## Background
A builder of special machines makes a belt-driven gantry. Each side is pulled by its own toothed belt, and amplifiers in the cabinet keep the two in step. The gantry needs a pair of brushless servo gearmotor units, left and right, each with a belt pulley and two idlers, ready to bolt on.

## Goals
- Per unit: 20 Nm continuous and 40 Nm peak at the pulley, 300 rpm, and a 66 Nm emergency stop.
- Move 100 kg a side on the gantry's guides at 3 m/s² and 0.9 m/s.
- Hold 20 Nm without power.
- Position steps of 0.01 mm or finer at the belt; play below 0.15 mm.
- The right-hand belt can go slack. It must not jump teeth when pushed off the pulley with 50 N.
- 60 pairs a year, at a making cost below 5,000 dollars a pair.

## Constraints
- Room per unit: 260 mm across the gantry, 280 mm along the belt, 520 mm high. Mass: 12.5 kg.
- Seat: two M10 threads 191 mm apart; two M6 threads 42 mm behind them; one M6 midway, 116 mm in front.
- Belt: self-tracking herringbone, 5 mm pitch, 20 mm wide, 3.8 mm thick, 47 mm outboard of the middle of the M10 pair. The tensioner takes up 50 mm.
- Idler axes: 80 and 152 mm in front of the M10 row, 107 and 140 mm above the seat; running diameter 42 mm.
- Supply: 400 V three-phase, 2 kW continuous for the pair; 24 V auxiliary; RS-422 feedback with a 5 V supply. M17 cables arrive outboard.
- Indoors, 5 to 40 °C, dust and splashes (IP64), running 40 % of the time.
- The maker has general machining, grinding, sheet, welding and printing shops, and suppliers for castings, forgings, extrusions, mouldings, rubber, finishing, electronics and catalogue parts.

# The design

## What the belt asks for

At 300 rpm, 0.9 m/s needs at least 180 mm of belt a turn, or 36 teeth. I take 42 teeth: 210 mm a turn, 1.05 m/s, pitch diameter 66.8 mm. At 20 Nm the belt pulls 20 / 0.0334 = 600 N, twice the 100 × 3 = 300 N that the payload needs.

Three load cases follow:

- **Running:** both strands counted at 600 N, to be safe, so 1,200 N on the pulley and, at full wrap, on each idler.
- **Peak:** 40 Nm.
- **Stop:** 66 Nm, or 1,975 N in the tight strand.

## Getting 20 Nm into a narrow space

| Option | At the brief's limits | Verdict |
|---|---|---|
| Direct drive | A 74 mm stator with a 60 mm stack gives 3.1 Nm; 20 Nm needs about 390 mm of stack | too long |
| Motor and planetary reducer in line with the pulley | 203 + about 90 + 24 = 317 mm, against 260 | too wide |
| Right-angle gearbox, motor lying along the belt | 388 mm from output axis to motor end, against 280 | too deep |
| Upright motor, bevel and spur stages | fits, but 10:1 takes four gears and a third shaft | dearer |
| Upright motor, one worm stage | 460 mm high, two toothed pieces | chosen |

One gearbox serves both sides, turned half round on the left. Measured from each unit's seat, this puts the two pulley axes 16 mm apart along the belt, about 32 mm of belt over two strands, which the tensioner takes up.

## A worm wheel without a special hob

The ratio is 30 teeth to 3 starts. The lead angle is atan(16.96 / (π × 16.5)) = 18°, and I count on 80 % efficiency. At full speed and torque the pair then needs 2 × 628 / 0.8 = 1,570 W at the motor shafts. Below 63 % the shafts alone would take the whole 2 kW, so the lead has to be steep; a single start as steep would leave the wheel only 10 teeth.

A throated wheel wants a hob made for this worm. At 120 wheels a year I put the teeth on the wheel's side face instead, where an ordinary mill cuts them with a ball cutter. The price is line contact on a few teeth. I estimate 590 MPa on the steep flank at 40 Nm, against about 600 permitted, and 760 MPa for a moment in a 66 Nm stop. This is the design's tightest point, and the model that follows misses the stop. Please don't release it for making until worm and wheel are drawn large enough to keep a stop, too, within 600 MPa; the gear case will gain bulk and weight with them. At a given torque the stress falls with the 1.5th power of size, so both must grow by about 18 %. The wheel then measures 83 mm and no longer passes the case's 72 mm side bores: bores, covers, bearings and the distance between the shafts have to be worked out anew.

The worm is cut in bar already at 450 HB, so no quench distorts it. Two 7203 bearings carry its thrust, 20 / 0.027 = 741 N at rated torque. Shims behind the hub bearings set the wheel's depth and thus the backlash, to 10 minutes of arc at most: 33.4 × 0.0029 = 0.10 mm at the belt.

## Motor, brake and feedback

The motor must give 20 / (10 × 0.8) = 2.5 Nm; a bought frameless kit gives 3.1. At 7.6 A it gives about 5 Nm, hence 40 Nm at the pulley, and the amplifier is limited there.

An 18° worm doesn't lock, so a spring-applied 4 Nm brake sits on the motor shaft. It holds 40 Nm at the pulley before friction helps.

Feedback also goes on the motor shaft. Fourteen bits there give 21 / 16,384 = 0.0013 mm of belt; on the output they would give 0.013 mm and miss the target. The board is drawn bare: sensor, RS-422 driver and plug aren't in the model yet. The reading is absolute within one motor turn only, so the gantry must home to within 21 mm.

A jaw coupling joins motor and worm, each on its own two bearings. Its spider is rated 17 Nm and sees less than 7.

## Carrying the belt's side pull

The wheel's hollow hub runs in two 6005 bearings 50 mm apart. With the belt 67.5 mm from the middle, the outer one takes 1,200 × 92.5 / 50 = 2,220 N. At a catalogue rating near 11.2 kN that is about 7,000 running hours, before gear forces.

The 14 mm output shaft is weakest where the pulley's key seat begins: 1,200 × 26.5 / 204 = 156 MPa of bending, and 257 MPa in a stop, with torsion on top, which settles on 42CrMo4. Its fatigue life isn't shown: each turn reverses the 156 MPa, and a key seat's notch factor of up to 3 makes that 470, near the steel's limit of about 500. This has to be worked out before release, and the shaft thickened if it fails. The 36 mm keys see 9,430 / (31 × 2) = 152 MPa in a stop.

The idlers run on fixed axles clamped between two cheeks 25 mm apart. The front axis lies 15 mm beyond the base's front edge, so bolted arms carry it. The rear foot screws take about 1.4 kN each with both idlers fully loaded.

On the right unit, an acetal bar stands 0.45 mm over the belt's back. Under 50 N, bar and post give about 0.55 mm, so the belt lifts 1.0 mm of its 2.1 mm tooth depth.

## Sixty pairs is not a die-casting number

A die at, say, 30,000 dollars over five years' 600 gear cases adds 50 dollars to each. Milling from solid starts with 6.8 kg of block, most of it chips. The cost aim therefore picks sand casting for gear case and bell. It asks for 1.5° draft, 2.5 mm machining stock and one core each.

The bell parts under its lower flange, so a wide top flange would be an undercut. A separate square adapter carries the motor's bolt circle. It is steel because the M6 threads have only 7 mm.

| Pieces | Material | Process |
|---|---|---|
| Bases | 6061-T6 | laser-cut, drilled, tapped |
| Cheeks, arms, guard post | 6061-T6 | milled from flat bar |
| Rollers, axles, spacers, end washers | 11SMnPb30 | turned, zinc plated |
| Belt guard | acetal | milled |
| Gear case, bell | A356 | sand-cast, machined |
| Side covers | 6061-T6 | turned |
| Worm | wear steel, 450 HB | turned, seats ground, flanks polished |
| Worm wheel | phosphor bronze | turned, teeth milled |
| Wheel hub, pulley hub | C45 | turned, broached |
| Output and motor shafts | 42CrMo4 | turned, ground |
| Adapter | S235 | milled |
| Front shield, rear housing, rear cover, encoder body | 6061-T6 | milled |
| Stator housing | 6063-T6 | extruded, bored |
| Magnet holder | brass C360 | turned, reamed |
| Cover gasket | NBR | laser-cut |
| Rating plate | 5052-H32 | laser-cut |
| Encoder board | FR4 | printed circuit, assembled |

A steel base would add 2 kg and take a unit from an estimated 11.2 to 13.2 kg, 0.7 kg over the limit, so the base is aluminium. Motor kits, brakes, pulley rings, couplings, bearings, seals, sockets and fasteners are bought.

## Leads past the brake

The winding leads rise through a 14 mm way beside the brake, loop over the encoder and run through a swivelling M17 elbow. Their contacts are crimped outside and clip into the insert, so they come out again for service. A second elbow takes feedback. Earth has its own screw in the rear housing.

## Building and servicing it

1. Worm from below, wheel from the side, then both covers; measure in 0.11 litres of oil.
2. Shrink the warmed housing onto the stator, lower it over the rotor, and fit the rear housing, brake and encoder from above.
3. Set the gearbox on the base's dowels, push the output shaft through and clamp the pulley.
4. Add the idler bracket, the right unit's guard, bell, adapter and, last, the motor.

The brake comes out upwards once cover, earth screw and encoder are off; the main motor joint stays closed.

## Check against the brief

| Target | Verdict |
|---|---|
| 20 Nm, 300 rpm | motor margin 24 %; shaft fatigue to be worked out, heat to be tested |
| 40 Nm peak | to be tested: wheel flanks at their limit, which the larger worm and wheel must relieve |
| 66 Nm stop | missed: wheel flanks at 760 MPa, over their limit; the idler bracket in a stop to be worked out, with 1.4 × 1,975 / 600 = 4.6 kN on each rear foot screw, and to be tested |
| 100 kg, 3 m/s², 0.9 m/s | met: 600 N for 300 N, 1.05 m/s |
| Hold 20 Nm unpowered | met: 40 Nm |
| Step 0.01 mm | 0.0013 mm calculated; open until the board has a 14-bit sensor |
| Play 0.15 mm | 0.10 mm from the gears; the rest allows 0.05 × 7 / 33.4 = 0.01 mm of slack at the output keys, whose fits must be set; whole train to be tested |
| No tooth jump | 1.0 mm lift calculated; to be tested |
| Room 260 × 280 × 520 mm | 235 × 254 × 460 mm as drawn; to be checked with the larger worm and wheel |
| Seat, belt plane, idler axes | met: threads 191, 42 and 116 mm; belt 47 mm; idlers 80 and 152 mm forward, 106.5 and 139.5 mm up, 42 mm across |
| Belt take-up 50 mm | about 32 mm as drawn; up to 48 mm if the worm's offset grows to 26 mm, so the new layout must keep it down |
| 12.5 kg | 11.2 kg estimated as drawn; to be weighed with the larger worm and wheel |
| 2 kW for the pair | 1,570 W at the shafts; motor losses to be tested |
| Supply, feedback, M17 outboard | met in layout; feedback link to be tested once the board has its circuit |
| IP64, 5 to 40 °C | to be tested, after O-rings or sealant are added at both ends of the stator housing |
| 5,000 dollars | not costed, which must be done from quotes before release; sand casting and the milled wheel serve it |

Three cautions remain. The oil plug is no level mark: filling up to it would overload the worm's seal when warm. The first gear case should be sectioned at its upper back rail, where the metal may freeze cut off from its feeder. The pulley's groove form needs confirming with the belt's maker.

design.py (build123d, millimetres) builds the pieces and their assembly, and ends with product, the parts list, where each made piece names the folder of its shop programs. Its other words: bodies: what moves as one, the first standing still; joins: how the copies of a body hold; joints: a tree, each at 0 in the pose drawn; couples: gears, screws, belts and cables; order: each copy with the way it comes from, and how far; show: about six seconds of the product at work; stands: false if it is held, hung or bolted down; mounted: what a wall, door or bench holds; part_of: the larger machine; yearly: how many are made in a year; spec: the ratings, loads, sizes and flows of such a product; drives: what moves each axis; harnesses: wires and cables with their ends, holds and runs, cut to length; fills: oil, gas, sand, potting or vacuum in a vessel, not drawn; tolerances: datums, sizes and fits that matter, by piece. Part 1 of 2:

FILE: design.py
"""Left and right brushless servo gearmotor unit: servo motor, worm gearbox, herringbone belt pulley and two idler rollers on a base."""
from math import asin, atan2, cos, degrees, hypot, pi, radians, sin, sqrt, tan

from build123d import *


# ---- Fits and stock sizes
SLIP, TIGHT, SHRINK = 0.04, 0.01, 0.05  # off a spigot; on a bearing journal (k5); on a pressed seat
HOT_FIT, SEAT_UNDER = 0.1, 0.04  # on the stator and off its seat, so that the aluminium housing still grips when the thermistor trips
LEAD_IN = 0.5
CLEAR = {2: 2.2, 2.5: 2.7, 3: 3.4, 4: 4.5, 5: 5.5, 6: 6.6}
PITCH = {2: 0.4, 2.5: 0.45, 3: 0.5, 4: 0.7, 5: 0.8, 6: 1.0}
SINK_D, HEAD_SUNK = {4: 9.16, 5: 11.4}, 0.1  # ISO 10642
DOWEL_D, DOWEL_L, DOWEL_FIT = 5, 12, 0.02  # ISO 2338; reamed this much under in the base, and over in what stands on it
BEARINGS = {"6000": (10, 26, 8), "6002": (15, 32, 9), "6005": (25, 47, 12), "6203": (17, 40, 12), "7203": (17, 40, 12)}
KEY_W, KEY_SUNK, KEYWAY_TO = 5, 3, 9.3  # DIN 6885 on a 14 mm shaft
SHORT_KEY, LONG_KEY = 20, 36
CLIP_T, CLIP_GROOVE_W, CLIP_GROOVE_D = 1.75, 1.85, 42.5  # DIN 472, bore 40
DRAFT, STOCK, CAST_R = 1.5, 2.5, 2

# ---- Unit: origin on the base under the middle of the gearbox's feet, +x outboard
UNIT_X, UNIT_Y = 127, {-1: -58, 1: -49}
BASE_T = 9.53  # 3/8 in plate
BASE_IN, BASE_OUT, BASE_REAR, BASE_FRONT, BASE_KNEE, BASE_TOE = -97, 138, 58, -142, 9, -12
MOUNT_X, MOUNT_EDGE, MOUNT_D = (BASE_IN + 22, BASE_OUT - 22), 21, 8
MOUNT_HOLES = [*((x, BASE_REAR - MOUNT_EDGE) for x in MOUNT_X), (sum(MOUNT_X) / 2, BASE_FRONT + MOUNT_EDGE)]
BOLT_HOLES, BOLT_D = [(x, -5) for x in MOUNT_X], 10.5
SPARE_HOLE = (91, -2)

# ---- Roller bracket: cheek and arm lie flat, x along the unit's y, y upward
BELT_X, CHEEK_GAP, CHEEK_T = 67.5, 25, 9
CHEEK_REAR, CHEEK_FRONT, CHEEK_H, CHEEK_KNEE, CHEEK_TOP = -62, BASE_FRONT, 162, 100, 30
CHEEK_FEET, CHEEK_DOWELS, FOOT_THREAD = (-72, -102, -132), (-82, -122), 12
REAR_ROLLER, FRONT_ROLLER = (-85, 97), (-157, 130)
ARM_H, ARM_NOSE, ARM_CORNER, TAB_T, TAB_REAR, TAB_FRONT = 64, -172, 16, 6, -120, -148
ARM_SCREWS = [(-130, FRONT_ROLLER[1] + k * 10) for k in (-1, 1)]
ARM_DOWELS, ARM_DOWEL_D = [(-130, FRONT_ROLLER[1] + k * 23) for k in (-1, 1)], 3
HEAD_BORE_D, AXLE_SUNK = 11, 6.2
TREAD_D, TREAD_W, RIM_D, RIM_T, ROLLER_W = 42, 21, 52, 1, 24
ROLLER_WEB, AXLE_COLLAR_D, SPACER_D, SPACER_T, LENGTH_BAND = 5, 13, 14, 1.9, 0.05  # the cheeks clamp the axle, and the spacers leave the bearings end room
POST_X, POST_Y, POST_T, POST_H = (55, 103), 43, 8, 108
POST_SLOT, POST_SLOT_L, POST_SLOT_W = (94, 81), 16, 7
POST_FEET = (65, 93)
GUARD_W, GUARD_H, GUARD_L = 16, 11, 54  # 0.4 over the back of the belt, whose teeth are 2.1 deep
GUARD_SCREW_X, GUARD_THREAD = 4, 13

# ---- Gear case: as it stands on the right unit, the worm toward +y
MODULE, STARTS, WHEEL_TEETH, WORM_PITCH_D, WORM_OFFSET = 1.8, 3, 30, 16.5, 22
FLANKS, ADDENDUM, DEDENDUM, BACKLASH = {1: 30, -1: 8}, 1.5, 2.35, 0.08  # the thread's lower and upper flank, in the axial plane
WORKING_DEPTH = 2 * MODULE
WORM_PITCH, WORM_LEAD, WHEEL_PITCH_R = pi * MODULE, pi * MODULE * STARTS, MODULE * WHEEL_TEETH / 2
WORM_Y, OUTPUT_Z = 14, 62
OUTPUT_Y = WORM_Y - WORM_OFFSET
CASE_HALF, CASE_WALL, CASE_ROOF, CASE_TOP = 32, 6, 146, 179
SOLE_Y, RAIL_Y, PANEL_Y, BROW_Y = (-38, 44), (-53, 56), (-51.5, 53), (-47, -39)
LOW_RAIL, HIGH_RAIL = (24, 47), (95, 120)
RAIL_HOLES, RAIL_THREAD = [(x, z) for x in (-26, 26) for z in (35, 108)], 6
FOOT_HALF, FOOT_L, FOOT_H, FOOT_X, FOOT_Y = 50, 20, 10, 42.5, 31
FOOT_HOLES = [(i * FOOT_X, j * FOOT_Y) for i in (-1, 1) for j in (-1, 1)]
CASE_DOWELS = [(31, 27), (-31, -35)]  # unevenly set, so that the case fits one way round
PAD_D, PAD_X = 90, 34
FLANGE_D, FLANGE_T, FLANGE_PCD = 114, 10, 96
FLANGE_PILOT, PILOT_DEPTH = 80, 4
NECK_D, THROAT_D = (58, 90), (46, 74)
PLUG_Y, PLUG_Z, PLUG_BOSS_D, PLUG_SEAT_D, PLUG_THREAD = 55, 131, 18, 20, 13
OIL_LITRES = 0.11  # polyglycol VG 320, measured in: it covers the mesh, and the plug is no level mark
FLAT_Y, FLAT_Z = 50.5, (52, 92)
PLATE_W, PLATE_H, PLATE_T, PLATE_Z = 54, 22, 0.61, 80
RIVETS, RIVET_D, RIVET_L = [(k * 24, 0) for k in (-1, 1)], 2, 4
SIDE_BORE, WORM_CORE_D, STEM_HOLE_D = 72, 34, 22
SIDE_BOSS_D, SIDE_BOSS_X = 88, 21.5  # keeps the covers' screw holes out of the oil
GEAR_ROOM, SHELF_TOP, SHELF_Y = (24, 100), 119, -12
WORM_BEARING_Z, SHIM_T, CAP_Z = (11, 101), 0.5, 0.5
WORM_CLIP_Z = WORM_BEARING_Z[0] - SHIM_T - CLIP_T
SEAL_W, SHAFT_SEAL_D, WORM_SEAL_Z = 7, 30, 143

# ---- Side cover and output: z along the output axis, from the middle of the case
COVER_D, COVER_T, COVER_BOSS_D, COVER_OUT, COVER_PCD = 88, 3, 50, 39.5, 80
COVER_THREAD, HUB_SHIM_T = 6.5, 0.3
HUB_SHOULDER, HUB_END, HUB_SEAL_D, HUB_SEAL_Z = 19, 39.5, 40, 32.5
ORING_Z, ORING_BORE, ORING_CORD, ORING_GROOVE_W, ORING_ROOT_D = 31, 69.5, 1.5, 2, 69.6
WHEEL_D, WHEEL_RECESS_D, WHEEL_BORE, WHEEL_BACK, TOOTH_H = 70, 52, 29, 14.5, 4.2
HUB_FLANGE_D, HUB_FLANGE_T, WHEEL_PCD, WHEEL_PIN = 56, 4, 41, (4, 8)
THREAD_SPAN, WORM_NECK_D, WORM_COLLAR_D, WORM_COLLAR_T, WORM_STEM_D = (12, 30), 11.5, 22, 3, 16  # the thread lies this far below the output axis
SHAFT_D, PULLEY_TEETH, PULLEY_HELIX, RING_W = 14, 42, 30, 12
# For a self-tracking belt with offset herringbone teeth of the round 5M form (Eagle 5M), polyurethane on steel cords, 20 wide and 3.8 thick
BELT_PITCH, BELT_CORDS = 5, 0.57  # the cords run this far over the pulley's tips
BELT_GROOVE_R, BELT_GROOVE_H, PULLEY_TIP_R = 1.6, 2.2, 0.5
PULLEY_PITCH_D = BELT_PITCH * PULLEY_TEETH / pi
PULLEY_D = PULLEY_PITCH_D - 2 * BELT_CORDS
DRUM_D, DRUM_W = 60, 12
RING_BORE, RING_PCD, RING_SUNK, RING_HEAD_D, RING_DOWEL_D, END_WASHER = 30, 43, 4.5, 8, 4, (22, 3)
PULLEY_IN, PULLEY_OUT = BELT_X - RING_W - DRUM_W, BELT_X + RING_W
OUTPUT_KEYS, OUTPUT_END, END_THREAD = (0, 59), PULLEY_OUT - 0.5, 10

# ---- Bell and adapter: z from the top of the case, and from the top of the bell
BELL_H, BELL_D, BELL_RIBS, BELL_SUNK = 61, 84, [(98, 46), (31, 102)], 4
BELL_RAMP_W, BELL_RAMP_H = 22, 17
BELL_ROOM_D, BELL_ROOF, ADAPTER_PILOT, ADAPTER_PCD, SPIGOT_L = 70, 13, 56, 69, 3
ADAPTER_W, ADAPTER_T, ADAPTER_CORNER = 100, 7, 7
MOTOR_Z = CASE_TOP + BELL_H + ADAPTER_T
JAW_D, JAW_HUB_L, JAW_GAP, SPIDER_T = 40, 25, 16, 12  # jaw coupling size 19

# ---- Motor: z from its flange face, the sockets toward +x
FRAME, FRAME_R, FLUTE_AT, FLUTE_R = 82, 6, 39.5, 15
MOTOR_PILOT, MOTOR_PILOT_L, MOTOR_PCD, SHAFT_OUT = 50, 2.5, 95, 30
SHIELD_T, HOUSING_TOP, REAR_TOP, GASKET_GAP, GASKET_T, MOTOR_L = 10, 144, 196, 0.5, 0.6, 203
TIE_X, TIE_Y, GROOVE_X, GROOVE_Y, GROOVE_R, LUG_T = 21.5, 37.5, 16.5, 33.5, 6, 5
TIES = [(i * TIE_X, j * TIE_Y) for i in (-1, 1) for j in (-1, 1)]
LID_SCREWS = [(y, x) for x, y in TIES]
NOTCH_W, NOTCH_H, LID_NOTCH_H, LID_HOLLOW, TIE_THREAD = 8.5, 4, 3.5, 3, 8
SOCKET_PAD_X, SOCKET_PAD_TOP, SOCKET_Y, SOCKET_Z = 44.5, 186, 14, 171
SOCKET_D, SOCKET_COLLAR, SOCKET_REACH, SOCKET_DROP, NOSE_D, NOSE_L = 17.5, 7.5, 16.5, 26, 17, 8  # M17 x 1
SOCKET_FLANGE, SOCKET_FLANGE_T, SOCKET_SCREW_PITCH, SOCKET_THREAD = 21, 3, 16, 5.7  # M17 flange with four M2.5
SWIVEL_D, SWIVEL_GROOVE_D, LOCK_Z, SOCKET_BORE, INSERT_D, INSERT_L = 12.5, 11.5, 5, 7.5, 13, 7
STATOR_D, STATOR_BORE, STATOR_Z, STACK_L, HEAD_L, AIR_GAP, SLOTS, POLES = 74, 42, 36, 60, 11, 0.6, 12, 8
EXTRUDED_BORE, SHIELD_SPIGOT, SHIELD_HUB_D, SHIELD_HUB_TOP, ROTOR_BORE = 71, 4, 50, 23, 20
FRONT_BEARING_Z, FLOOR_Z, REAR_BEARING_Z, FLOOR_TOP, LEDGE_Z, SKIRT_D, REAR_ROOM_D = 6, 114, 114.5, 125, 157, 73.6, 73
BRAKE_D, BRAKE_L, BRAKE_PCD, BRAKE_BORE = 54, 25, 47, 14
LEAD_HOLE, LEAD_HOLE_D, WING_THREAD = (0, 28), 14, 7
EARTH_AT, EARTH_THREAD, EARTH_RING_T, EARTH_WASHER_T = (24, 19.5), 8, 0.7, 0.5
ENCODER_D, ENCODER_BORE, ENCODER_H, WING_X, WING_W, WING_T = 42, 29, 6, 30.5, 11, 3
BOARD_D, BOARD_T, BOARD_PCD = 44, 1.6, 36
HOLDER_Z, HOLDER_D, HOLDER_H, HOLDER_HOLE, STUB_D, STUB_L, MAGNET_D, MAGNET_H = 151, 12, 10, 5, 8, 5.5, 6, 2.5

UP, DOWN = (Align.CENTER, Align.CENTER, Align.MIN), (Align.CENTER, Align.CENTER, Align.MAX)


# ---- Outlines and shared features
def polar(r, angle):
    return (r * cos(radians(angle)), r * sin(radians(angle)))


def circle_of(pcd, count, start=0):
    return [polar(pcd / 2, start + k * 360 / count) for k in range(count)]


def stepped(start, steps, bore=False, edge=LEAD_IN):
    """The (r, z) line of a shaft or bore from steps of (diameter, where it ends), with every outer edge chamfered."""
    line, way = [], -1 if bore else 1
    for k, (d, end) in enumerate(steps):
        r = d / 2
        low, high = (edge if not 0 <= j < len(steps) else min(edge, way * (r - steps[j][0] / 2)) for j in (k - 1, k + 1))
        line += [(r - way * low, start), (r, start + low)] if low > 0 else [(r, start)]
        line += [(r, end - high), (r - way * high, end)] if high > 0 else [(r, end)]
        start = end
    return [p for p, q in zip(line, [None, *line]) if q is None or abs(p[0] - q[0]) + abs(p[1] - q[1]) > 1e-6]


def half_section(outside, inside=None):
    """The sketch that a turned piece is revolved from."""
    inside = inside or [(0, outside[0][1]), (0, outside[-1][1])]
    with BuildSketch(Plane.XZ) as section:
        Polygon(*outside, *inside[::-1], align=None)
    return section.sketch


def ring_section(bore, outside, low, high):
    return half_section([(outside / 2, low), (outside / 2, high)], [(bore / 2, low), (bore / 2, high)])


def tap_drill_depth(size, thread):
    return thread + 3 * PITCH[size]


def tapped_holes(plane, points, size, thread):
    """Blind threads that go down from a plane, each with its tap drill's hole beyond."""
    with Locations(plane), Locations(*points):
        Cylinder(size / 2, thread, align=DOWN, mode=Mode.SUBTRACT)
        Cylinder((size - PITCH[size]) / 2, tap_drill_depth(size, thread), align=DOWN, mode=Mode.SUBTRACT)


def plain_holes(plane, points, d, depth):
    with Locations(plane), Locations(*points):
        Cylinder(d / 2, depth, align=DOWN, mode=Mode.SUBTRACT)


def dowel_holes(plane, points, d, depth):
    """Blind reamed holes, each with its drill's hole beyond."""
    plain_holes(plane, points, d, depth)
    plain_holes(plane, points, DOWEL_D - 0.2, depth + 0.5)


def level(z, way=1):
    """The plane at height z, facing up or down; facing down, its y runs the other way."""
    return Plane((0, 0, z), x_dir=(1, 0, 0), z_dir=(0, 0, way))


def from_below(points):
    return [(x, -y) for x, y in points]


def key_seat(d, z, length):
    with BuildSketch(Plane.YZ.offset(d / 2 - KEY_SUNK)) as seat:
        with Locations((0, z)):
            SlotOverall(length, KEY_W, rotation=90)
    return seat.sketch


def keyway(z):
    with BuildSketch(level(z)) as way:
        Rectangle(KEYWAY_TO, KEY_W, align=(Align.MIN, Align.CENTER))
    return way.sketch


# ---- Base and roller bracket
def base_outline(side):
    corners = [(BASE_IN, BASE_REAR), (BASE_IN, BASE_KNEE), (BASE_TOE, BASE_FRONT), (BASE_OUT, BASE_FRONT), (BASE_OUT, BASE_REAR)]
    with BuildSketch() as outline:
        Polygon(*[(side * x, y) for x, y in corners][::side], align=None)
        fillet(outline.vertices(), 1)
    return outline.sketch


def cheek_feet(side):
    return [(side * (BELT_X + k * (CHEEK_GAP + CHEEK_T) / 2), y) for k in (-1, 1) for y in CHEEK_FEET]


def base_dowels(side):
    """Two for the gear case, and two for the left cheek, to which the roller axles tie the right one."""
    return [(side * x, side * y) for x, y in CASE_DOWELS] + [(side * BELT_X - (CHEEK_GAP + CHEEK_T) / 2, y) for y in CHEEK_DOWELS]


def post_feet(side):
    return [(x, POST_Y + POST_T / 2) for x in POST_FEET if side > 0]


DOWEL_TIGHT, DOWEL_LOOSE = (DOWEL_D - DOWEL_FIT, DOWEL_L / 2), (DOWEL_D + DOWEL_FIT, DOWEL_L / 2 + 1)


def base(side):
    with BuildPart() as plate:
        extrude(base_outline(side), BASE_T, dir=(0, 0, -1))
        for points, d in ((MOUNT_HOLES, MOUNT_D), (BOLT_HOLES, BOLT_D), (FOOT_HOLES, 6), ([SPARE_HOLE], 5)):
            plain_holes(level(0), [(side * x, y) for x, y in points], d, BASE_T)
        dowel_holes(level(0), base_dowels(side), *DOWEL_TIGHT)
        with Locations(level(-BASE_T, -1)), Locations(*from_below(cheek_feet(side) + post_feet(side))):
            CounterSinkHole(CLEAR[5] / 2, SINK_D[5] / 2, BASE_T, 90)
    return plate.part


def make_base_left():
    return base(-1)


def make_base_right():
    return base(1)


def cheek_outline():
    with BuildSketch() as outline:
        Polygon((CHEEK_FRONT, 0), (CHEEK_REAR, 0), (CHEEK_REAR, CHEEK_KNEE), (CHEEK_FRONT + CHEEK_TOP, CHEEK_H), (CHEEK_FRONT, CHEEK_H), align=None)
    return outline.sketch


def make_cheek_right():
    with BuildPart() as cheek:
        extrude(cheek_outline(), CHEEK_T)
        with Locations((*REAR_ROLLER, CHEEK_T)):
            CounterBoreHole(CLEAR[6] / 2, HEAD_BORE_D / 2, AXLE_SUNK)
        plain_holes(level(CHEEK_T), ARM_SCREWS, 4, CHEEK_T)
        plain_holes(level(CHEEK_T), ARM_DOWELS, ARM_DOWEL_D, CHEEK_T)
        tapped_holes(Plane.XZ, [(x, CHEEK_T / 2) for x in CHEEK_FEET], 5, FOOT_THREAD)
    return cheek.part


def make_cheek_left():
    with BuildPart() as cheek:
        mirror(make_cheek_right(), Plane.XY)
        plain_holes(Plane.XZ, [(x, -CHEEK_T / 2) for x in CHEEK_DOWELS], *DOWEL_LOOSE)
    return cheek.part


def arm_outline(rear=CHEEK_FRONT):
    with BuildSketch() as outline:
        with Locations((ARM_NOSE, FRONT_ROLLER[1])):
            Rectangle(rear - ARM_NOSE, ARM_H, align=(Align.MIN, Align.CENTER))
        chamfer(outline.vertices().group_by(Axis.X)[0], ARM_CORNER)
    return outline.sketch


def make_arm_right():
    with BuildPart() as arm:
        extrude(arm_outline(), CHEEK_T)
        with Locations((TAB_FRONT, FRONT_ROLLER[1], CHEEK_T)):
            Box(TAB_REAR - TAB_FRONT, ARM_H, TAB_T, align=(Align.MIN, Align.CENTER, Align.MIN))
        plain_holes(level(CHEEK_T), [FRONT_ROLLER], CLEAR[6], CHEEK_T)
        plain_holes(level(CHEEK_T), [FRONT_ROLLER], HEAD_BORE_D, AXLE_SUNK)
        plain_holes(level(CHEEK_T + TAB_T), ARM_SCREWS, CLEAR[4], TAB_T)
        plain_holes(level(CHEEK_T + TAB_T), ARM_DOWELS, ARM_DOWEL_D, TAB_T)
    return arm.part


def make_arm_left():
    with BuildPart() as arm:
        mirror(make_arm_right(), Plane.XY)
    return arm.part


ROLLER_HALF = [(TREAD_D / 2, TREAD_W / 2), (RIM_D / 2, ROLLER_W / 2 - RIM_T), (RIM_D / 2, ROLLER_W / 2 - LEAD_IN), (RIM_D / 2 - LEAD_IN, ROLLER_W / 2)]
ROLLER_OUTSIDE = [(r, -z) for r, z in ROLLER_HALF[::-1]] + ROLLER_HALF
ROLLER_SEAT_D = BEARINGS["6000"][1] - TIGHT  # M7, as the outer rings turn
ROLLER_BORE = stepped(-ROLLER_W / 2, [(ROLLER_SEAT_D, -ROLLER_WEB / 2), (23, ROLLER_WEB / 2), (ROLLER_SEAT_D, ROLLER_W / 2)], bore=True, edge=0.3)
AXLE_D = BEARINGS["6000"][0] - TIGHT
AXLE_OUTSIDE = stepped(-CHEEK_GAP / 2, [(AXLE_D, -ROLLER_WEB / 2), (AXLE_COLLAR_D, ROLLER_WEB / 2), (AXLE_D, CHEEK_GAP / 2)], edge=0.3)


def make_roller():
    with BuildPart() as roller:
        revolve(half_section(ROLLER_OUTSIDE, ROLLER_BORE))
    return roller.part


def make_roller_axle():
    with BuildPart() as axle:
        revolve(half_section(AXLE_OUTSIDE))
        Hole(6 / 2)
    return axle.part


def ring(bore, outside, thickness):
    with BuildPart() as piece:
        revolve(ring_section(bore, outside, 0, thickness))
    return piece.part


ROLLER_SPACER = (10.2, SPACER_D, SPACER_T)


def make_roller_spacer():
    return ring(*ROLLER_SPACER)


def post_outline():
    with BuildSketch() as outline:
        with Locations((POST_X[0], 0)):
            Rectangle(POST_X[1] - POST_X[0], POST_H, align=Align.MIN)
    return outline.sketch


GUARD_SCREWS = [(BELT_X + k * GUARD_SCREW_X, POST_H - GUARD_H / 2) for k in (-1, 1)]


def make_guard_post():
    with BuildPart() as post:
        extrude(post_outline(), POST_T)
        with BuildSketch(), Locations(POST_SLOT):
            SlotOverall(POST_SLOT_L, POST_SLOT_W, rotation=90)
        extrude(amount=POST_T, mode=Mode.SUBTRACT)
        plain_holes(level(POST_T), GUARD_SCREWS, CLEAR[3], POST_T)
        tapped_holes(Plane.XZ, [(x, POST_T / 2) for x in POST_FEET], 5, FOOT_THREAD)
    return post.part


def make_belt_guard():
    with BuildPart() as guard:
        Box(GUARD_W, GUARD_L, GUARD_H, align=(Align.CENTER, Align.MIN, Align.CENTER))
        tapped_holes(Plane.XZ, [(k * GUARD_SCREW_X, 0) for k in (-1, 1)], 3, GUARD_THREAD)
    return guard.part


# ---- Gearbox
def case_outline():
    """The casting seen along the output axis, with stock on its sole and its four mounting rails."""
    (back, front), (back_rail, front_rail) = PANEL_Y, (RAIL_Y[0] - STOCK - 1, RAIL_Y[1] + STOCK)
    with BuildSketch(Plane.YZ) as outline:
        Polygon((SOLE_Y[0], -STOCK), (SOLE_Y[1], -STOCK), (SOLE_Y[1], 15), (front, LOW_RAIL[0]),
                (front_rail, LOW_RAIL[0]), (front_rail, LOW_RAIL[1]), (front, LOW_RAIL[1]), (front, HIGH_RAIL[0]),
                (front_rail, HIGH_RAIL[0]), (front_rail, HIGH_RAIL[1]), (front, HIGH_RAIL[1]), (front, CASE_ROOF),
                (BROW_Y[1], CASE_ROOF), (BROW_Y[0], HIGH_RAIL[1]), (back_rail, HIGH_RAIL[1]), (back_rail, HIGH_RAIL[0]),
                (back, HIGH_RAIL[0]), (back, LOW_RAIL[1]), (back_rail, LOW_RAIL[1]), (back_rail, LOW_RAIL[0]),
                (BROW_Y[0], LOW_RAIL[0]), (SOLE_Y[0], 15), align=None)
        fillet(outline.vertices(), CAST_R)
    return outline.sketch


def case_body():
    """The gear case as cast, before it is cored; it parts on its middle plane."""
    with BuildPart() as body:
        extrude(case_outline(), CASE_HALF, both=True, taper=DRAFT)
        with BuildSketch(Plane.YZ), Locations(*[(k * FOOT_Y, FOOT_H / 2 - 0.5) for k in (-1, 1)]):
            RectangleRounded(FOOT_L + 2, FOOT_H + 2 * STOCK + 1, CAST_R)
        extrude(amount=FOOT_HALF, both=True, taper=DRAFT)
        with BuildSketch(Plane.YZ):
            with Locations((OUTPUT_Y, OUTPUT_Z)):
                Circle(PAD_D / 2)
            with Locations((PANEL_Y[0] + 0.5, OUTPUT_Z)):
                Rectangle(PAD_D, PAD_D, align=(Align.MAX, Align.CENTER), mode=Mode.SUBTRACT)
        extrude(amount=PAD_X + STOCK, both=True, taper=DRAFT)
        with Locations(Plane((0, FLAT_Y, PLUG_Z), z_dir=(0, 1, 0))):
            Cone(PLUG_BOSS_D / 2 + 0.5, PLUG_BOSS_D / 2 - 0.5, PLUG_Y + STOCK - FLAT_Y, align=UP)
        under = CASE_TOP - FLANGE_T
        neck = half_section([(NECK_D[0] / 2, CASE_ROOF - 3), (NECK_D[0] / 2, CASE_ROOF + 1), (NECK_D[1] / 2, under - 1.5), (FLANGE_D / 2, under),
                             (FLANGE_D / 2, CASE_TOP + STOCK - 1), (THROAT_D[1] / 2 - 2, CASE_TOP + STOCK + 1)])
        revolve(neck.moved(Pos(0, WORM_Y)), Axis((0, WORM_Y, 0), (0, 0, 1)))
    return body.part


def case_core(prints=6):
    """Gear room, oil room above the bearing shelf, and the four cored openings."""
    back, front, roof = PANEL_Y[0] + CASE_WALL + 1, FLAT_Y - CASE_WALL, CASE_ROOF - CASE_WALL
    with BuildPart() as core:
        with BuildSketch(Plane.YZ) as room:
            Polygon((SOLE_Y[0] + CASE_WALL, CASE_WALL), (SHELF_Y, CASE_WALL), (SHELF_Y, GEAR_ROOM[0]), (front, GEAR_ROOM[0]), (front, GEAR_ROOM[1]),
                    (SHELF_Y, GEAR_ROOM[1]), (SHELF_Y, SHELF_TOP), (front, SHELF_TOP), (front, roof), (BROW_Y[1] + CASE_WALL, roof),
                    (back + 4, HIGH_RAIL[1] - CASE_WALL), (back + 4, HIGH_RAIL[0] + 4), (back, HIGH_RAIL[0] - 5), (back, LOW_RAIL[1] + 4), (SOLE_Y[0] + CASE_WALL, 18), align=None)
            fillet(room.vertices(), 2 * CAST_R)
        extrude(amount=CASE_HALF - CASE_WALL, both=True, taper=DRAFT)
        rims = core.edges().group_by(Axis.X)
        fillet(rims[0] + rims[-1], CAST_R)
        for way in (-1, 1):
            with Locations(Plane((way * SIDE_BOSS_X, OUTPUT_Y, OUTPUT_Z), z_dir=(way, 0, 0))):
                Cone(SIDE_BOSS_D / 2, SIDE_BOSS_D / 2 + CASE_WALL + 1, CASE_WALL, align=UP, mode=Mode.SUBTRACT)
            with Locations(Plane((way * HUB_SHOULDER, OUTPUT_Y, OUTPUT_Z), z_dir=(way, 0, 0))):
                Cone(SIDE_BORE / 2 - STOCK + 0.5, SIDE_BORE / 2 - STOCK - 0.5, PAD_X + STOCK + prints - HUB_SHOULDER, align=UP)
        seal_top = WORM_SEAL_Z + SEAL_W + 1
        way_up = half_section([(WORM_CORE_D / 2, -STOCK - prints), (WORM_CORE_D / 2, SHELF_TOP + 5), (STEM_HOLE_D / 2, SHELF_TOP + 5), (STEM_HOLE_D / 2, seal_top),
                               (THROAT_D[0] / 2, seal_top), (THROAT_D[1] / 2, CASE_TOP - FLANGE_T + 1), (THROAT_D[1] / 2, CASE_TOP + STOCK + prints)])
        revolve(way_up.moved(Pos(0, WORM_Y)), Axis((0, WORM_Y, 0), (0, 0, 1)))
    return core.part


FLANGE_SCREWS = circle_of(FLANGE_PCD, 4, 45)
COVER_SCREWS = circle_of(COVER_PCD, 6, 30)
WORM_SEAT_D, WORM_SEAT_TOP = BEARINGS["7203"][1], WORM_BEARING_Z[1] + BEARINGS["7203"][2]


def make_gear_case():
    wide = 2 * FLANGE_D
    with BuildPart() as case:
        add(case_body())
        add(case_core(), mode=Mode.SUBTRACT)
        # sole, flange face, rails and the rating plate's flat
        with Locations(level(0, -1), level(CASE_TOP)):
            Box(wide, wide, 10, align=UP, mode=Mode.SUBTRACT)
        for y, way in zip(RAIL_Y, (-1, 1)):
            with Locations((0, y + way * 5, 0)):
                Box(wide, 10, HIGH_RAIL[1] + 2, align=UP, mode=Mode.SUBTRACT)
            tapped_holes(Plane((0, y, 0), x_dir=(-way, 0, 0), z_dir=(0, way, 0)), RAIL_HOLES, 5, RAIL_THREAD)
        with Locations((0, FLAT_Y + 5, FLAT_Z[0])):
            Box(wide, 10, FLAT_Z[1] - FLAT_Z[0], align=UP, mode=Mode.SUBTRACT)
        plain_holes(Plane((0, FLAT_Y, PLATE_Z), x_dir=(1, 0, 0), z_dir=(0, 1, 0)), RIVETS, RIVET_D, RIVET_L)
        # oil plug, M10 x 1: the case is filled for life with synthetic oil
        with Locations(Plane((0, PLUG_Y + STOCK, PLUG_Z), z_dir=(0, 1, 0))):
            CounterBoreHole(10 / 2, PLUG_SEAT_D / 2, STOCK, STOCK + PLUG_THREAD)
        # cover seats and the tops of the feet
        for way in (-1, 1):
            seat = Plane((way * PAD_X, OUTPUT_Y, OUTPUT_Z), x_dir=(0, way, 0), z_dir=(way, 0, 0))
            with Locations((way * (PAD_X + 10), 0, FOOT_H)):
                Box(20, wide, HIGH_RAIL[1], align=UP, mode=Mode.SUBTRACT)
            with Locations(seat):
                Cylinder(SIDE_BORE / 2, PAD_X, align=DOWN, mode=Mode.SUBTRACT)
                Cone(SIDE_BORE / 2, SIDE_BORE / 2 + 1, 1, align=DOWN, mode=Mode.SUBTRACT)
            tapped_holes(seat, COVER_SCREWS, 4, COVER_THREAD)
        plain_holes(level(FOOT_H), FOOT_HOLES, CLEAR[6], FOOT_H)
        dowel_holes(level(0, -1), from_below(CASE_DOWELS), *DOWEL_LOOSE)
        # worm bore with its circlip groove, seal seat and the bell's register
        seat_r = WORM_SEAT_D / 2
        for line in ([(seat_r + LEAD_IN, 0), (seat_r, LEAD_IN), (seat_r, WORM_SEAT_TOP)],
                     [(CLIP_GROOVE_D / 2, WORM_CLIP_Z), (CLIP_GROOVE_D / 2, WORM_CLIP_Z + CLIP_GROOVE_W)],
                     [(SHAFT_SEAL_D / 2, WORM_SEAL_Z), (SHAFT_SEAL_D / 2, WORM_SEAL_Z + SEAL_W + 0.5), (SHAFT_SEAL_D / 2 + 1, WORM_SEAL_Z + SEAL_W + 1.5)],
                     [(FLANGE_PILOT / 2, CASE_TOP - PILOT_DEPTH), (FLANGE_PILOT / 2, CASE_TOP - LEAD_IN), (FLANGE_PILOT / 2 + LEAD_IN, CASE_TOP)]):
            revolve(half_section(line).moved(Pos(0, WORM_Y)), Axis((0, WORM_Y, 0), (0, 0, 1)), mode=Mode.SUBTRACT)
        plain_holes(level(CASE_TOP), [(x, y + WORM_Y) for x, y in FLANGE_SCREWS], 6, FLANGE_T + 2)
    return case.part


def rating_plate_outline():
    with BuildSketch() as outline:
        RectangleRounded(PLATE_W, PLATE_H, 1.5)
        with Locations(*RIVETS):
            Circle(CLEAR[RIVET_D] / 2, mode=Mode.SUBTRACT)
    return outline.sketch


def make_rating_plate():
    with BuildPart() as plate:
        extrude(rating_plate_outline(), PLATE_T)
    return plate.part


COVER_IN = HUB_SHOULDER + 1
COVER_OUTSIDE = stepped(COVER_IN, [(SIDE_BORE - SLIP, PAD_X), (COVER_D, PAD_X + COVER_T), (COVER_BOSS_D, COVER_OUT)])
COVER_BORE = stepped(COVER_IN, [(BEARINGS["6005"][1], HUB_SHOULDER + BEARINGS["6005"][2] + HUB_SHIM_T), (37, HUB_SEAL_Z), (HUB_SEAL_D, COVER_OUT)], bore=True)


def make_side_cover():
    with BuildPart() as cover:
        revolve(half_section(COVER_OUTSIDE, COVER_BORE))
        revolve(ring_section(ORING_ROOT_D, SIDE_BORE, ORING_Z - ORING_GROOVE_W / 2, ORING_Z + ORING_GROOVE_W / 2), mode=Mode.SUBTRACT)
        plain_holes(level(PAD_X + COVER_T), COVER_SCREWS, CLEAR[4], COVER_T)
    return cover.part


WORM_TOP = MOTOR_Z - SHAFT_OUT - JAW_GAP
WORM_KEY_Z = WORM_TOP - JAW_HUB_L / 2
WORM_TIP_D, WORM_ROOT_D = WORM_PITCH_D + 2 * ADDENDUM, WORM_PITCH_D - 2 * DEDENDUM
JOURNAL_D = BEARINGS["7203"][0] + TIGHT
WORM_FOOT, WORM_SHOULDER = WORM_BEARING_Z[0] - 1, WORM_BEARING_Z[0] + BEARINGS["7203"][2]
WORM_COLLARS = (WORM_SHOULDER + WORM_COLLAR_T, WORM_BEARING_Z[1] - WORM_COLLAR_T)
WORM_STEPS = [(JOURNAL_D, WORM_SHOULDER), (WORM_COLLAR_D, WORM_COLLARS[0]), (WORM_TIP_D, WORM_COLLARS[1]), (WORM_COLLAR_D, WORM_BEARING_Z[1]),
              (JOURNAL_D, WORM_SEAT_TOP + 1), (WORM_STEM_D, WORM_TOP - JAW_HUB_L), (SHAFT_D - TIGHT, WORM_TOP)]
WORM_NECKS = [(WORM_COLLARS[0], OUTPUT_Z - THREAD_SPAN[1]), (OUTPUT_Z - THREAD_SPAN[0], WORM_COLLARS[1])]


def thread_half(way, r):
    """From the middle of the worm's tooth to its lower (1) or upper (-1) flank at radius r, without backlash."""
    return WORM_PITCH / 4 - (r - WORM_PITCH_D / 2) * tan(radians(FLANKS[way]))


def worm_thread():
    """Three right-hand starts with straight flanks in the axial plane; carried on to the output's height, a tooth would face the wheel, toward -x."""
    root_r, tip_r, per_mm = WORM_ROOT_D / 2, WORM_TIP_D / 2, 360 / WORM_LEAD
    radii = [root_r + (tip_r - root_r) * k / 4 for k in range(5)]
    sides = {way: [way * per_mm * (thread_half(way, r) - BACKLASH / 2) for r in radii] for way in FLANKS}
    with BuildSketch() as section:
        with BuildLine():
            for k in range(STARTS):
                tooth = 180 - per_mm * THREAD_SPAN[1] + k * 360 / STARTS
                for side in sides.values():
                    Spline(*(polar(r, tooth + angle) for r, angle in zip(radii, side)))
                CenterArc((0, 0), tip_r, tooth + sides[-1][-1], sides[1][-1] - sides[-1][-1])
                CenterArc((0, 0), root_r, tooth + sides[1][0], 360 / STARTS - sides[1][0] + sides[-1][0])
        make_face()
    rise = (THREAD_SPAN[1] - THREAD_SPAN[0]) / 4
    length = Solid.extrude_linear_with_rotation(section.sketch.face(), (0, 0, 0), (0, 0, rise), per_mm * rise)
    return [Pos(0, 0, WORM_NECKS[0][1] + k * rise) * Rot(0, 0, k * per_mm * rise) * length for k in range(4)]


def make_worm():
    with BuildPart() as worm:
        revolve(half_section(stepped(WORM_FOOT, WORM_STEPS)))
        revolve(ring_section(WORM_NECK_D, WORM_COLLAR_D, *WORM_COLLARS), mode=Mode.SUBTRACT)
        extrude(key_seat(SHAFT_D, WORM_KEY_Z, SHORT_KEY), KEY_W, mode=Mode.SUBTRACT)
        add(worm_thread())
    return worm.part


# Wheel and hub: z from the worm's axis, which runs along y at x = WORM_OFFSET and meshes toward +y
WHEEL_TIP = WORM_TIP_D / 2 - WORKING_DEPTH
WHEEL_FLOOR = WHEEL_TIP + TOOTH_H
WHEEL_SEAT = [(WHEEL_RECESS_D / 2, WHEEL_TIP), (WHEEL_RECESS_D / 2, WHEEL_FLOOR), *stepped(WHEEL_FLOOR, [(WHEEL_BORE, WHEEL_BACK)], bore=True)]
WHEEL_RIM = [(WHEEL_D / 2, WHEEL_TIP), (WHEEL_D / 2, WHEEL_BACK - LEAD_IN), (WHEEL_D / 2 - LEAD_IN, WHEEL_BACK)]
WHEEL_SCREWS, WHEEL_PINS = circle_of(WHEEL_PCD, 6), circle_of(WHEEL_PCD, 3, 30)


def wheel_flank(way, r, z):
    """The angle of a gap's flank at radius r and height z: the furthest that the worm's flank reaches there while both turn."""
    def reach(y):
        x = sqrt(r * r - y * y) - WORM_OFFSET
        flank = WORM_LEAD * atan2(x, z) / (2 * pi) + way * thread_half(way, hypot(x, z))
        return way * degrees(asin(y / r) + (flank - y) / WHEEL_PITCH_R)

    first, last = THREAD_SPAN[0] - LEAD_IN, sqrt(r * r - (WORM_OFFSET - WHEEL_TIP) ** 2)
    return way * max(reach(first + (last - first) * k / 200) for k in range(201))


GAP_RADII = [WHEEL_RECESS_D / 2 - 0.5 + k for k in range((WHEEL_D - WHEEL_RECESS_D) // 2 + 2)]


def wheel_gap():
    with BuildPart() as gap:
        for z in (WHEEL_FLOOR - k * (TOOTH_H + 0.2) / 3 for k in range(4)):
            with BuildSketch(level(z)):
                with BuildLine():
                    flanks = [Spline(*(polar(r, wheel_flank(way, r, z)) for r in GAP_RADII)) for way in FLANKS]
                    for end in (0, 1):
                        Line(flanks[0] @ end, flanks[1] @ end)
                make_face()
        loft()
    return gap.part


def make_worm_wheel():
    gap = wheel_gap()
    with BuildPart() as wheel:
        revolve(half_section(WHEEL_RIM, WHEEL_SEAT))
        with PolarLocations(0, WHEEL_TEETH):
            add(gap, mode=Mode.SUBTRACT)
        with Locations(level(WHEEL_FLOOR, -1)), Locations(*WHEEL_SCREWS):
            CounterSinkHole(CLEAR[4] / 2, SINK_D[4] / 2, WHEEL_BACK - WHEEL_FLOOR, 90)
        plain_holes(level(WHEEL_BACK), WHEEL_PINS, WHEEL_PIN[0], WHEEL_BACK - WHEEL_FLOOR)
    return wheel.part


HUB_D = BEARINGS["6005"][0] + TIGHT
HUB_BORE = stepped(-HUB_END, [(SHAFT_D, HUB_END)], bore=True)
HUB_STEPS = [(HUB_D, -HUB_SHOULDER), (WHEEL_BORE - TIGHT, WHEEL_BACK), (HUB_FLANGE_D, WHEEL_BACK + HUB_FLANGE_T), (30, HUB_SHOULDER), (HUB_D, HUB_END)]


def make_wheel_hub():
    with BuildPart() as hub:
        revolve(half_section(stepped(-HUB_END, HUB_STEPS), HUB_BORE))
        extrude(keyway(-HUB_END), 2 * HUB_END, mode=Mode.SUBTRACT)
        for points, d in ((WHEEL_SCREWS, 4), (WHEEL_PINS, WHEEL_PIN[0])):
            plain_holes(level(WHEEL_BACK + HUB_FLANGE_T), points, d, HUB_FLANGE_T)
    return hub.part


OUTPUT_START, OUTPUT_STEPS = -HUB_END - 3, [(22, -HUB_END), (SHAFT_D - 2 * TIGHT, OUTPUT_END)]


def make_output_shaft():
    with BuildPart() as shaft:
        revolve(half_section(stepped(OUTPUT_START, OUTPUT_STEPS)))
        for z in OUTPUT_KEYS:
            extrude(key_seat(SHAFT_D, z, LONG_KEY), KEY_W, mode=Mode.SUBTRACT)
        tapped_holes(level(OUTPUT_END), [(0, 0)], 5, END_THREAD)
    return shaft.part


# ---- Pulley: the belt maker's two toothed rings on a hub
DRUM_OUTSIDE = stepped(HUB_END, [(25, PULLEY_IN), (DRUM_D, BELT_X - RING_W), (RING_BORE - SLIP, PULLEY_OUT)])
DRUM_BORE = stepped(HUB_END, [(SHAFT_D, PULLEY_OUT)], bore=True)
RING_SCREWS, RING_DOWEL = circle_of(RING_PCD, 4, 45), (-RING_PCD / 2, 0)
RING_SEAT = stepped(0, [(RING_BORE, RING_W)], bore=True)


def make_pulley_hub():
    with BuildPart() as hub:
        revolve(half_section(DRUM_OUTSIDE, DRUM_BORE))
        extrude(keyway(HUB_END), PULLEY_OUT - HUB_END, mode=Mode.SUBTRACT)
        plain_holes(level(BELT_X - RING_W), RING_SCREWS, 4, DRUM_W)
        plain_holes(level(BELT_X - RING_W), [RING_DOWEL], RING_DOWEL_D, DRUM_W)
    return hub.part


def pulley_ring(hand):
    """One of the two rows of slanted teeth; the outer row stands half a tooth on, and takes the screws' heads."""
    twist = hand * degrees(2 * RING_W * tan(radians(PULLEY_HELIX)) / PULLEY_PITCH_D)
    with BuildSketch() as section:
        Circle(PULLEY_D / 2)
        with PolarLocations(PULLEY_D / 2, PULLEY_TEETH):
            SlotOverall(2 * BELT_GROOVE_H, 2 * BELT_GROOVE_R, mode=Mode.SUBTRACT)
        fillet([v for v in section.vertices() if hypot(v.X, v.Y) > PULLEY_D / 2 - 0.01], PULLEY_TIP_R)
    first = section.sketch.face().rotate(Axis.Z, (hand < 0) * 180 / PULLEY_TEETH - twist / 2)
    with BuildPart() as row:
        add(Solid.extrude_linear_with_rotation(first, (0, 0, 0), (0, 0, RING_W), twist))
        revolve(half_section(RING_SEAT), mode=Mode.SUBTRACT)
        plain_holes(level(RING_W), RING_SCREWS, CLEAR[4], RING_W)
        plain_holes(level(RING_W), [RING_DOWEL], RING_DOWEL_D, RING_W)
        if hand < 0:
            plain_holes(level(RING_W), RING_SCREWS, RING_HEAD_D, RING_SUNK)
    return row.part


def make_pulley_inner_row():
    return pulley_ring(1)


def make_pulley_outer_row():
    return pulley_ring(-1)


def make_end_washer():
    return ring(CLEAR[5], *END_WASHER)


# ---- Bell and adapter
def bell_body():
    """The bell as cast; it parts under its flange."""
    with BuildPart() as body:
        rise = BELL_H + STOCK - FLANGE_T
        with BuildSketch(level(FLANGE_T)) as waist:
            Circle(BELL_D / 2)
            for length, width in BELL_RIBS:
                Rectangle(length, width)
            fillet(waist.vertices(), 3)
        extrude(amount=rise, taper=DRAFT)
        spigot_r = FLANGE_PILOT / 2 + STOCK
        revolve(half_section([(spigot_r - 0.5, -SPIGOT_L - STOCK), (spigot_r, -STOCK - CAST_R), (spigot_r + CAST_R, -STOCK), (FLANGE_D / 2, -STOCK), (FLANGE_D / 2 - 0.3, FLANGE_T)]))
        fillet(body.edges().filter_by_position(Axis.Z, FLANGE_T - 0.01, FLANGE_T + 0.01), 1.2)
        rib = BELL_RIBS[1][1] / 2
        with BuildSketch(level(FLANGE_T - 1)), Locations((0, rib - 5)):
            Rectangle(BELL_RAMP_W, FLANGE_D / 2 - rib + 3, align=(Align.CENTER, Align.MIN))
        with BuildSketch(level(FLANGE_T + BELL_RAMP_H)), Locations((0, rib - 5)):
            Rectangle(BELL_RAMP_W - 1, 6, align=(Align.CENTER, Align.MIN))
        loft()
    return body.part


def bell_core(prints=6):
    bore_r, roof = ADAPTER_PILOT / 2 - STOCK, BELL_H - BELL_ROOF
    with BuildPart() as core:
        revolve(half_section([(BELL_ROOM_D / 2, -SPIGOT_L - STOCK - prints), (BELL_ROOM_D / 2 + 1, -STOCK), (BELL_ROOM_D / 2 - 1, roof - 10),
                              (bore_r, roof), (bore_r - 1, BELL_H + STOCK + prints)]))
    return core.part


ADAPTER_SCREWS, BELL_THREAD = circle_of(ADAPTER_PCD, 4), 11
MOTOR_SCREWS = circle_of(MOTOR_PCD, 4, 45)


def make_bell():
    with BuildPart() as bell:
        add(bell_body())
        add(bell_core(), mode=Mode.SUBTRACT)
        pilot_r = (FLANGE_PILOT - SLIP) / 2
        revolve(half_section([(pilot_r - LEAD_IN, -SPIGOT_L), (pilot_r, LEAD_IN - SPIGOT_L), (pilot_r, 0), (FLANGE_D, 0), (FLANGE_D, BELL_H)],
                             stepped(-SPIGOT_L, [(ADAPTER_PILOT, BELL_H)], bore=True)), mode=Mode.INTERSECT)
        plain_holes(level(FLANGE_T + 2), FLANGE_SCREWS, HEAD_BORE_D, BELL_SUNK + 2)
        plain_holes(level(FLANGE_T), FLANGE_SCREWS, CLEAR[6], FLANGE_T)
        tapped_holes(level(BELL_H), ADAPTER_SCREWS, 5, BELL_THREAD)
    return bell.part


def adapter_outline():
    with BuildSketch() as outline:
        Rectangle(ADAPTER_W, ADAPTER_W)
        chamfer(outline.vertices(), ADAPTER_CORNER)
    return outline.sketch


def spigot(d, root, tip):
    """A centring spigot with its lead-in."""
    r, lead = (d - SLIP) / 2, LEAD_IN if tip > root else -LEAD_IN
    line = [(r, root), (r, tip - lead), (r - LEAD_IN, tip)]
    return half_section(line if tip > root else line[::-1])


def make_adapter():
    with BuildPart() as adapter:
        extrude(adapter_outline(), ADAPTER_T)
        revolve(spigot(ADAPTER_PILOT, 0, -SPIGOT_L))
        revolve(half_section(stepped(-SPIGOT_L, [(MOTOR_PILOT, ADAPTER_T)], bore=True)), mode=Mode.SUBTRACT)
        plain_holes(level(ADAPTER_T), MOTOR_SCREWS, 6, ADAPTER_T)
        with Locations(level(ADAPTER_T)), Locations(*ADAPTER_SCREWS):
            CounterSinkHole(CLEAR[5] / 2, SINK_D[5] / 2, ADAPTER_T, 90)
    return adapter.part


# ---- Motor
def flange_outline():
    with BuildSketch() as outline:
        RectangleRounded(FRAME, FRAME, FRAME_R)
    return outline.sketch


def frame_outline(z=0, grooves=False, pad=False):
    """The square with fluted corners; grooves lead down to the rear housing's screws, the pad carries the sockets."""
    with BuildSketch(level(z)) as outline:
        Rectangle(FRAME, FRAME)
        with GridLocations(2 * FLUTE_AT, 2 * FLUTE_AT, 2, 2):
            Circle(FLUTE_R, mode=Mode.SUBTRACT)
        if grooves:
            with GridLocations(2 * (GROOVE_X + FLUTE_R), 2 * (GROOVE_Y + FLUTE_R), 2, 2):
                RectangleRounded(2 * FLUTE_R, 2 * FLUTE_R, GROOVE_R, mode=Mode.SUBTRACT)
        if pad:
            Rectangle(SOCKET_PAD_X, 2 * (FLUTE_AT - FLUTE_R), align=(Align.MIN, Align.CENTER))
            with Locations(*[(FLUTE_AT, j * FLUTE_AT) for j in (-1, 1)]):
                Rectangle(FLUTE_R, 2 * FLUTE_R, align=(Align.MIN, Align.CENTER), mode=Mode.SUBTRACT)
    return outline.sketch


FRONT_CLIP_Z = FRONT_BEARING_Z + BEARINGS["6203"][2]

SHIELD_BORE = [(SHAFT_SEAL_D, SEAL_W - MOTOR_PILOT_L), (34, FRONT_BEARING_Z), (BEARINGS["6203"][1], SHIELD_HUB_TOP)]


def mouths(start, steps):
    """A stepped bore that is chamfered at its two mouths only."""
    line = stepped(start, steps, bore=True, edge=0)
    (r0, z0), (r1, z1) = line[0], line[-1]
    return half_section([(r0 + LEAD_IN, z0), (r0, z0 + LEAD_IN), *line[1:-1], (r1, z1 - LEAD_IN), (r1 + LEAD_IN, z1)])


def make_front_shield():
    with BuildPart() as shield:
        extrude(flange_outline(), SHIELD_T)
        revolve(spigot(MOTOR_PILOT, 0, -MOTOR_PILOT_L))
        revolve(spigot(STATOR_D, SHIELD_T, SHIELD_T + SHIELD_SPIGOT))
        revolve(spigot(SHIELD_HUB_D, SHIELD_T, SHIELD_HUB_TOP))
        revolve(mouths(-MOTOR_PILOT_L, SHIELD_BORE), mode=Mode.SUBTRACT)
        plain_holes(level(FRONT_CLIP_Z + CLIP_T), [(0, 0)], CLIP_GROOVE_D, CLIP_GROOVE_W)
        with BuildSketch(), GridLocations(2 * TIE_X, 2 * TIE_Y + NOTCH_W, 2, 2):
            SlotCenterToCenter(NOTCH_W, NOTCH_W, rotation=90)
        extrude(amount=NOTCH_H, mode=Mode.SUBTRACT)
        plain_holes(level(SHIELD_T), TIES, CLEAR[3], SHIELD_T)
        plain_holes(level(SHIELD_T), MOTOR_SCREWS, CLEAR[6], SHIELD_T)
    return shield.part


STATOR_SEAT_R, STATOR_TOP, SEAT_RAMP = (STATOR_D - SEAT_UNDER) / 2, STATOR_Z + STACK_L, 2
HOUSING_BORE = [*stepped(SHIELD_T, [(STATOR_D, SHIELD_T + SHIELD_SPIGOT + 1), (EXTRUDED_BORE, STATOR_Z)], bore=True),
                (STATOR_SEAT_R, STATOR_Z), (STATOR_SEAT_R, STATOR_TOP), (STATOR_D / 2, STATOR_TOP + SEAT_RAMP),
                (STATOR_D / 2, HOUSING_TOP - LEAD_IN), (STATOR_D / 2 + LEAD_IN, HOUSING_TOP)]


def make_stator_housing():
    with BuildPart() as housing:
        extrude(frame_outline(SHIELD_T), HOUSING_TOP - SHIELD_T)
        revolve(half_section(HOUSING_BORE), mode=Mode.SUBTRACT)
        tapped_holes(level(HOUSING_TOP), TIES, 3, TIE_THREAD)
        tapped_holes(level(SHIELD_T, -1), TIES, 3, TIE_THREAD)
    return housing.part


REAR_BORE = [(BEARINGS["6002"][1], FLOOR_TOP), (BRAKE_D, LEDGE_Z), (REAR_ROOM_D, REAR_TOP)]
BRAKE_SCREWS, WING_SCREWS, BOARD_SCREWS = circle_of(BRAKE_PCD, 3, 30), circle_of(2 * WING_X, 2), circle_of(BOARD_PCD, 3, 60)
SOCKETS = [(-SOCKET_Y, SOCKET_Z), (SOCKET_Y, SOCKET_Z)]
SOCKET_SCREWS = [(i * SOCKET_SCREW_PITCH / 2, j * SOCKET_SCREW_PITCH / 2) for i in (-1, 1) for j in (-1, 1)]
PAD_SCREWS = [(y + u, z + v) for y, z in SOCKETS for u, v in SOCKET_SCREWS]
SOCKET_HOLE_D, SOCKET_HOLE_L = 11, 15


def make_rear_housing():
    """Its skirt reaches down the stator housing to the rear bearing; brake and encoder go into the well over it from above."""
    with BuildPart() as housing:
        extrude(frame_outline(HOUSING_TOP, pad=True), LUG_T)
        extrude(frame_outline(HOUSING_TOP + LUG_T, grooves=True, pad=True), SOCKET_PAD_TOP - HOUSING_TOP - LUG_T)
        extrude(frame_outline(SOCKET_PAD_TOP, grooves=True, pad=True), REAR_TOP - SOCKET_PAD_TOP)
        with Locations((FRAME / 2, 0, SOCKET_PAD_TOP)):
            Box(FRAME, FRAME, FRAME, align=(Align.MIN, Align.CENTER, Align.MIN), mode=Mode.SUBTRACT)
        revolve(half_section(stepped(FLOOR_Z, [(SKIRT_D, HOUSING_TOP - SHIELD_SPIGOT), (STATOR_D - SLIP, HOUSING_TOP + 1)])))
        revolve(mouths(FLOOR_Z, REAR_BORE), mode=Mode.SUBTRACT)
        with Locations(level(LEDGE_Z)):
            Cone(BRAKE_D / 2, BRAKE_D / 2 + LEAD_IN, LEAD_IN, align=DOWN, mode=Mode.SUBTRACT)
        plain_holes(level(HOUSING_TOP + LUG_T), TIES, CLEAR[3], LUG_T)
        plain_holes(level(LEDGE_Z), [LEAD_HOLE], LEAD_HOLE_D, LEDGE_Z - FLOOR_Z)
        plain_holes(level(FLOOR_TOP), BRAKE_SCREWS, 3, FLOOR_TOP - FLOOR_Z)
        tapped_holes(level(REAR_TOP), LID_SCREWS, 3, TIE_THREAD)
        tapped_holes(level(LEDGE_Z), WING_SCREWS, 3, WING_THREAD)
        tapped_holes(level(LEDGE_Z), [EARTH_AT], 4, EARTH_THREAD)
        plain_holes(Plane.YZ.offset(SOCKET_PAD_X), SOCKETS, SOCKET_HOLE_D, SOCKET_HOLE_L)
        tapped_holes(Plane.YZ.offset(SOCKET_PAD_X), PAD_SCREWS, 2.5, SOCKET_THREAD)
    return housing.part


def gasket_outline():
    with BuildSketch() as outline:
        add(frame_outline(grooves=True))
        Circle(REAR_ROOM_D / 2 + LEAD_IN, mode=Mode.SUBTRACT)
        with Locations(*LID_SCREWS):
            Circle(CLEAR[3] / 2, mode=Mode.SUBTRACT)
    return outline.sketch


def make_cover_gasket():
    with BuildPart() as gasket:
        extrude(gasket_outline(), GASKET_T)
    return gasket.part


LID_T = MOTOR_L - REAR_TOP - GASKET_GAP


def lid_notches():
    with BuildSketch(level(LID_T)) as notches:
        with GridLocations(2 * (TIE_Y + FLUTE_R) - 7, 2 * (TIE_X + FLUTE_R) - 7, 2, 2):
            RectangleRounded(2 * FLUTE_R, 2 * FLUTE_R, 3.5)
    return notches.sketch


def make_rear_cover():
    with BuildPart() as cover:
        extrude(frame_outline(grooves=True), LID_T)
        extrude(lid_notches(), -LID_NOTCH_H, mode=Mode.SUBTRACT)
        plain_holes(level(0, -1), [(0, 0)], REAR_ROOM_D, LID_HOLLOW)
        plain_holes(level(LID_T), LID_SCREWS, CLEAR[3], LID_T)
    return cover.part


SHAFT_TOP = HOLDER_Z + STUB_L
SHAFT_STEPS = [(SHAFT_D - TIGHT, JAW_HUB_L - SHAFT_OUT), (BEARINGS["6203"][0] + TIGHT, FRONT_CLIP_Z), (23, STATOR_Z), (ROTOR_BORE + SHRINK, STATOR_Z + STACK_L + 1),
               (18, REAR_BEARING_Z), (BEARINGS["6002"][0] + TIGHT, FLOOR_TOP - 1), (BRAKE_BORE - 2 * TIGHT, HOLDER_Z), (STUB_D + 3 * TIGHT, SHAFT_TOP)]
SHAFT_KEYS = [(SHAFT_D, JAW_HUB_L / 2 - SHAFT_OUT), (BRAKE_BORE, FLOOR_TOP + BRAKE_L / 2)]


def make_motor_shaft():
    with BuildPart() as shaft:
        revolve(half_section(stepped(-SHAFT_OUT, SHAFT_STEPS)))
        for d, z in SHAFT_KEYS:
            extrude(key_seat(d, z, SHORT_KEY), KEY_W, mode=Mode.SUBTRACT)
    return shaft.part


HOLDER_FIT = "H6"  # reamed, so that the warm brass stays tight on the shaft
HOLDER_OUTSIDE = stepped(0, [(HOLDER_D, HOLDER_H)])
HOLDER_BORE = stepped(0, [(STUB_D, STUB_L + 0.5), (HOLDER_HOLE, HOLDER_H - MAGNET_H), (MAGNET_D + 0.05, HOLDER_H)], bore=True, edge=0.3)


def make_magnet_holder():
    with BuildPart() as holder:  # brass keeps the magnet off the steel shaft
        revolve(half_section(HOLDER_OUTSIDE, HOLDER_BORE))
    return holder.part


def wing_outline():
    with BuildSketch() as outline:
        Circle(ENCODER_D / 2)
        SlotCenterToCenter(2 * WING_X, WING_W)
        fillet([v for v in outline.vertices() if abs(v.X) < ENCODER_D / 2], 3.5)
    return outline.sketch


ENCODER_STEPS, BOARD_THREAD = [(HOLDER_D + 2, WING_T), (ENCODER_BORE, ENCODER_H)], 5


def make_encoder_body():
    """Shuts the brake's well, so that its dust stays off the board and the leads off the shaft."""
    with BuildPart() as body:
        extrude(wing_outline(), WING_T)
        Cylinder(ENCODER_D / 2, ENCODER_H, align=UP)
        revolve(spigot(BRAKE_D, 0, -SPIGOT_L))
        revolve(mouths(-SPIGOT_L, ENCODER_STEPS), mode=Mode.SUBTRACT)
        plain_holes(level(WING_T), WING_SCREWS, CLEAR[3], WING_T)
        tapped_holes(level(ENCODER_H), BOARD_SCREWS, 2, BOARD_THREAD)
    return body.part


BOARD_PLUG, FEEDBACK_NETS = (-9.5, 0), ("+5V", "GND", "RX+", "RX-", "TX+", "TX-")


def make_encoder_board():
    with BuildPart() as board:
        Cylinder(BOARD_D / 2, BOARD_T, align=UP)
        plain_holes(level(BOARD_T), BOARD_SCREWS, CLEAR[2], BOARD_T)
    return board.part


# ---- Bought units, to catalogue sizes
def stator_slots(z, liner=0.0):
    with BuildSketch(level(z)) as slots:
        Circle(STATOR_D / 2 - 4.5 - liner)
        Circle(STATOR_BORE / 2 + 2 + liner, mode=Mode.SUBTRACT)
        with PolarLocations(STATOR_D / 4, SLOTS):
            Rectangle(STATOR_D / 2, 6 + 2 * liner, mode=Mode.SUBTRACT)
    return slots.sketch


def make_stator():
    with BuildPart() as stack:
        revolve(ring_section(STATOR_BORE, STATOR_D + HOT_FIT, 0, STACK_L))
        extrude(stator_slots(0), STACK_L, mode=Mode.SUBTRACT)
        with PolarLocations(STATOR_BORE / 2 + 1, SLOTS, 180 / SLOTS):
            Box(4, 2, STACK_L, align=UP, mode=Mode.SUBTRACT)
    return stack.part
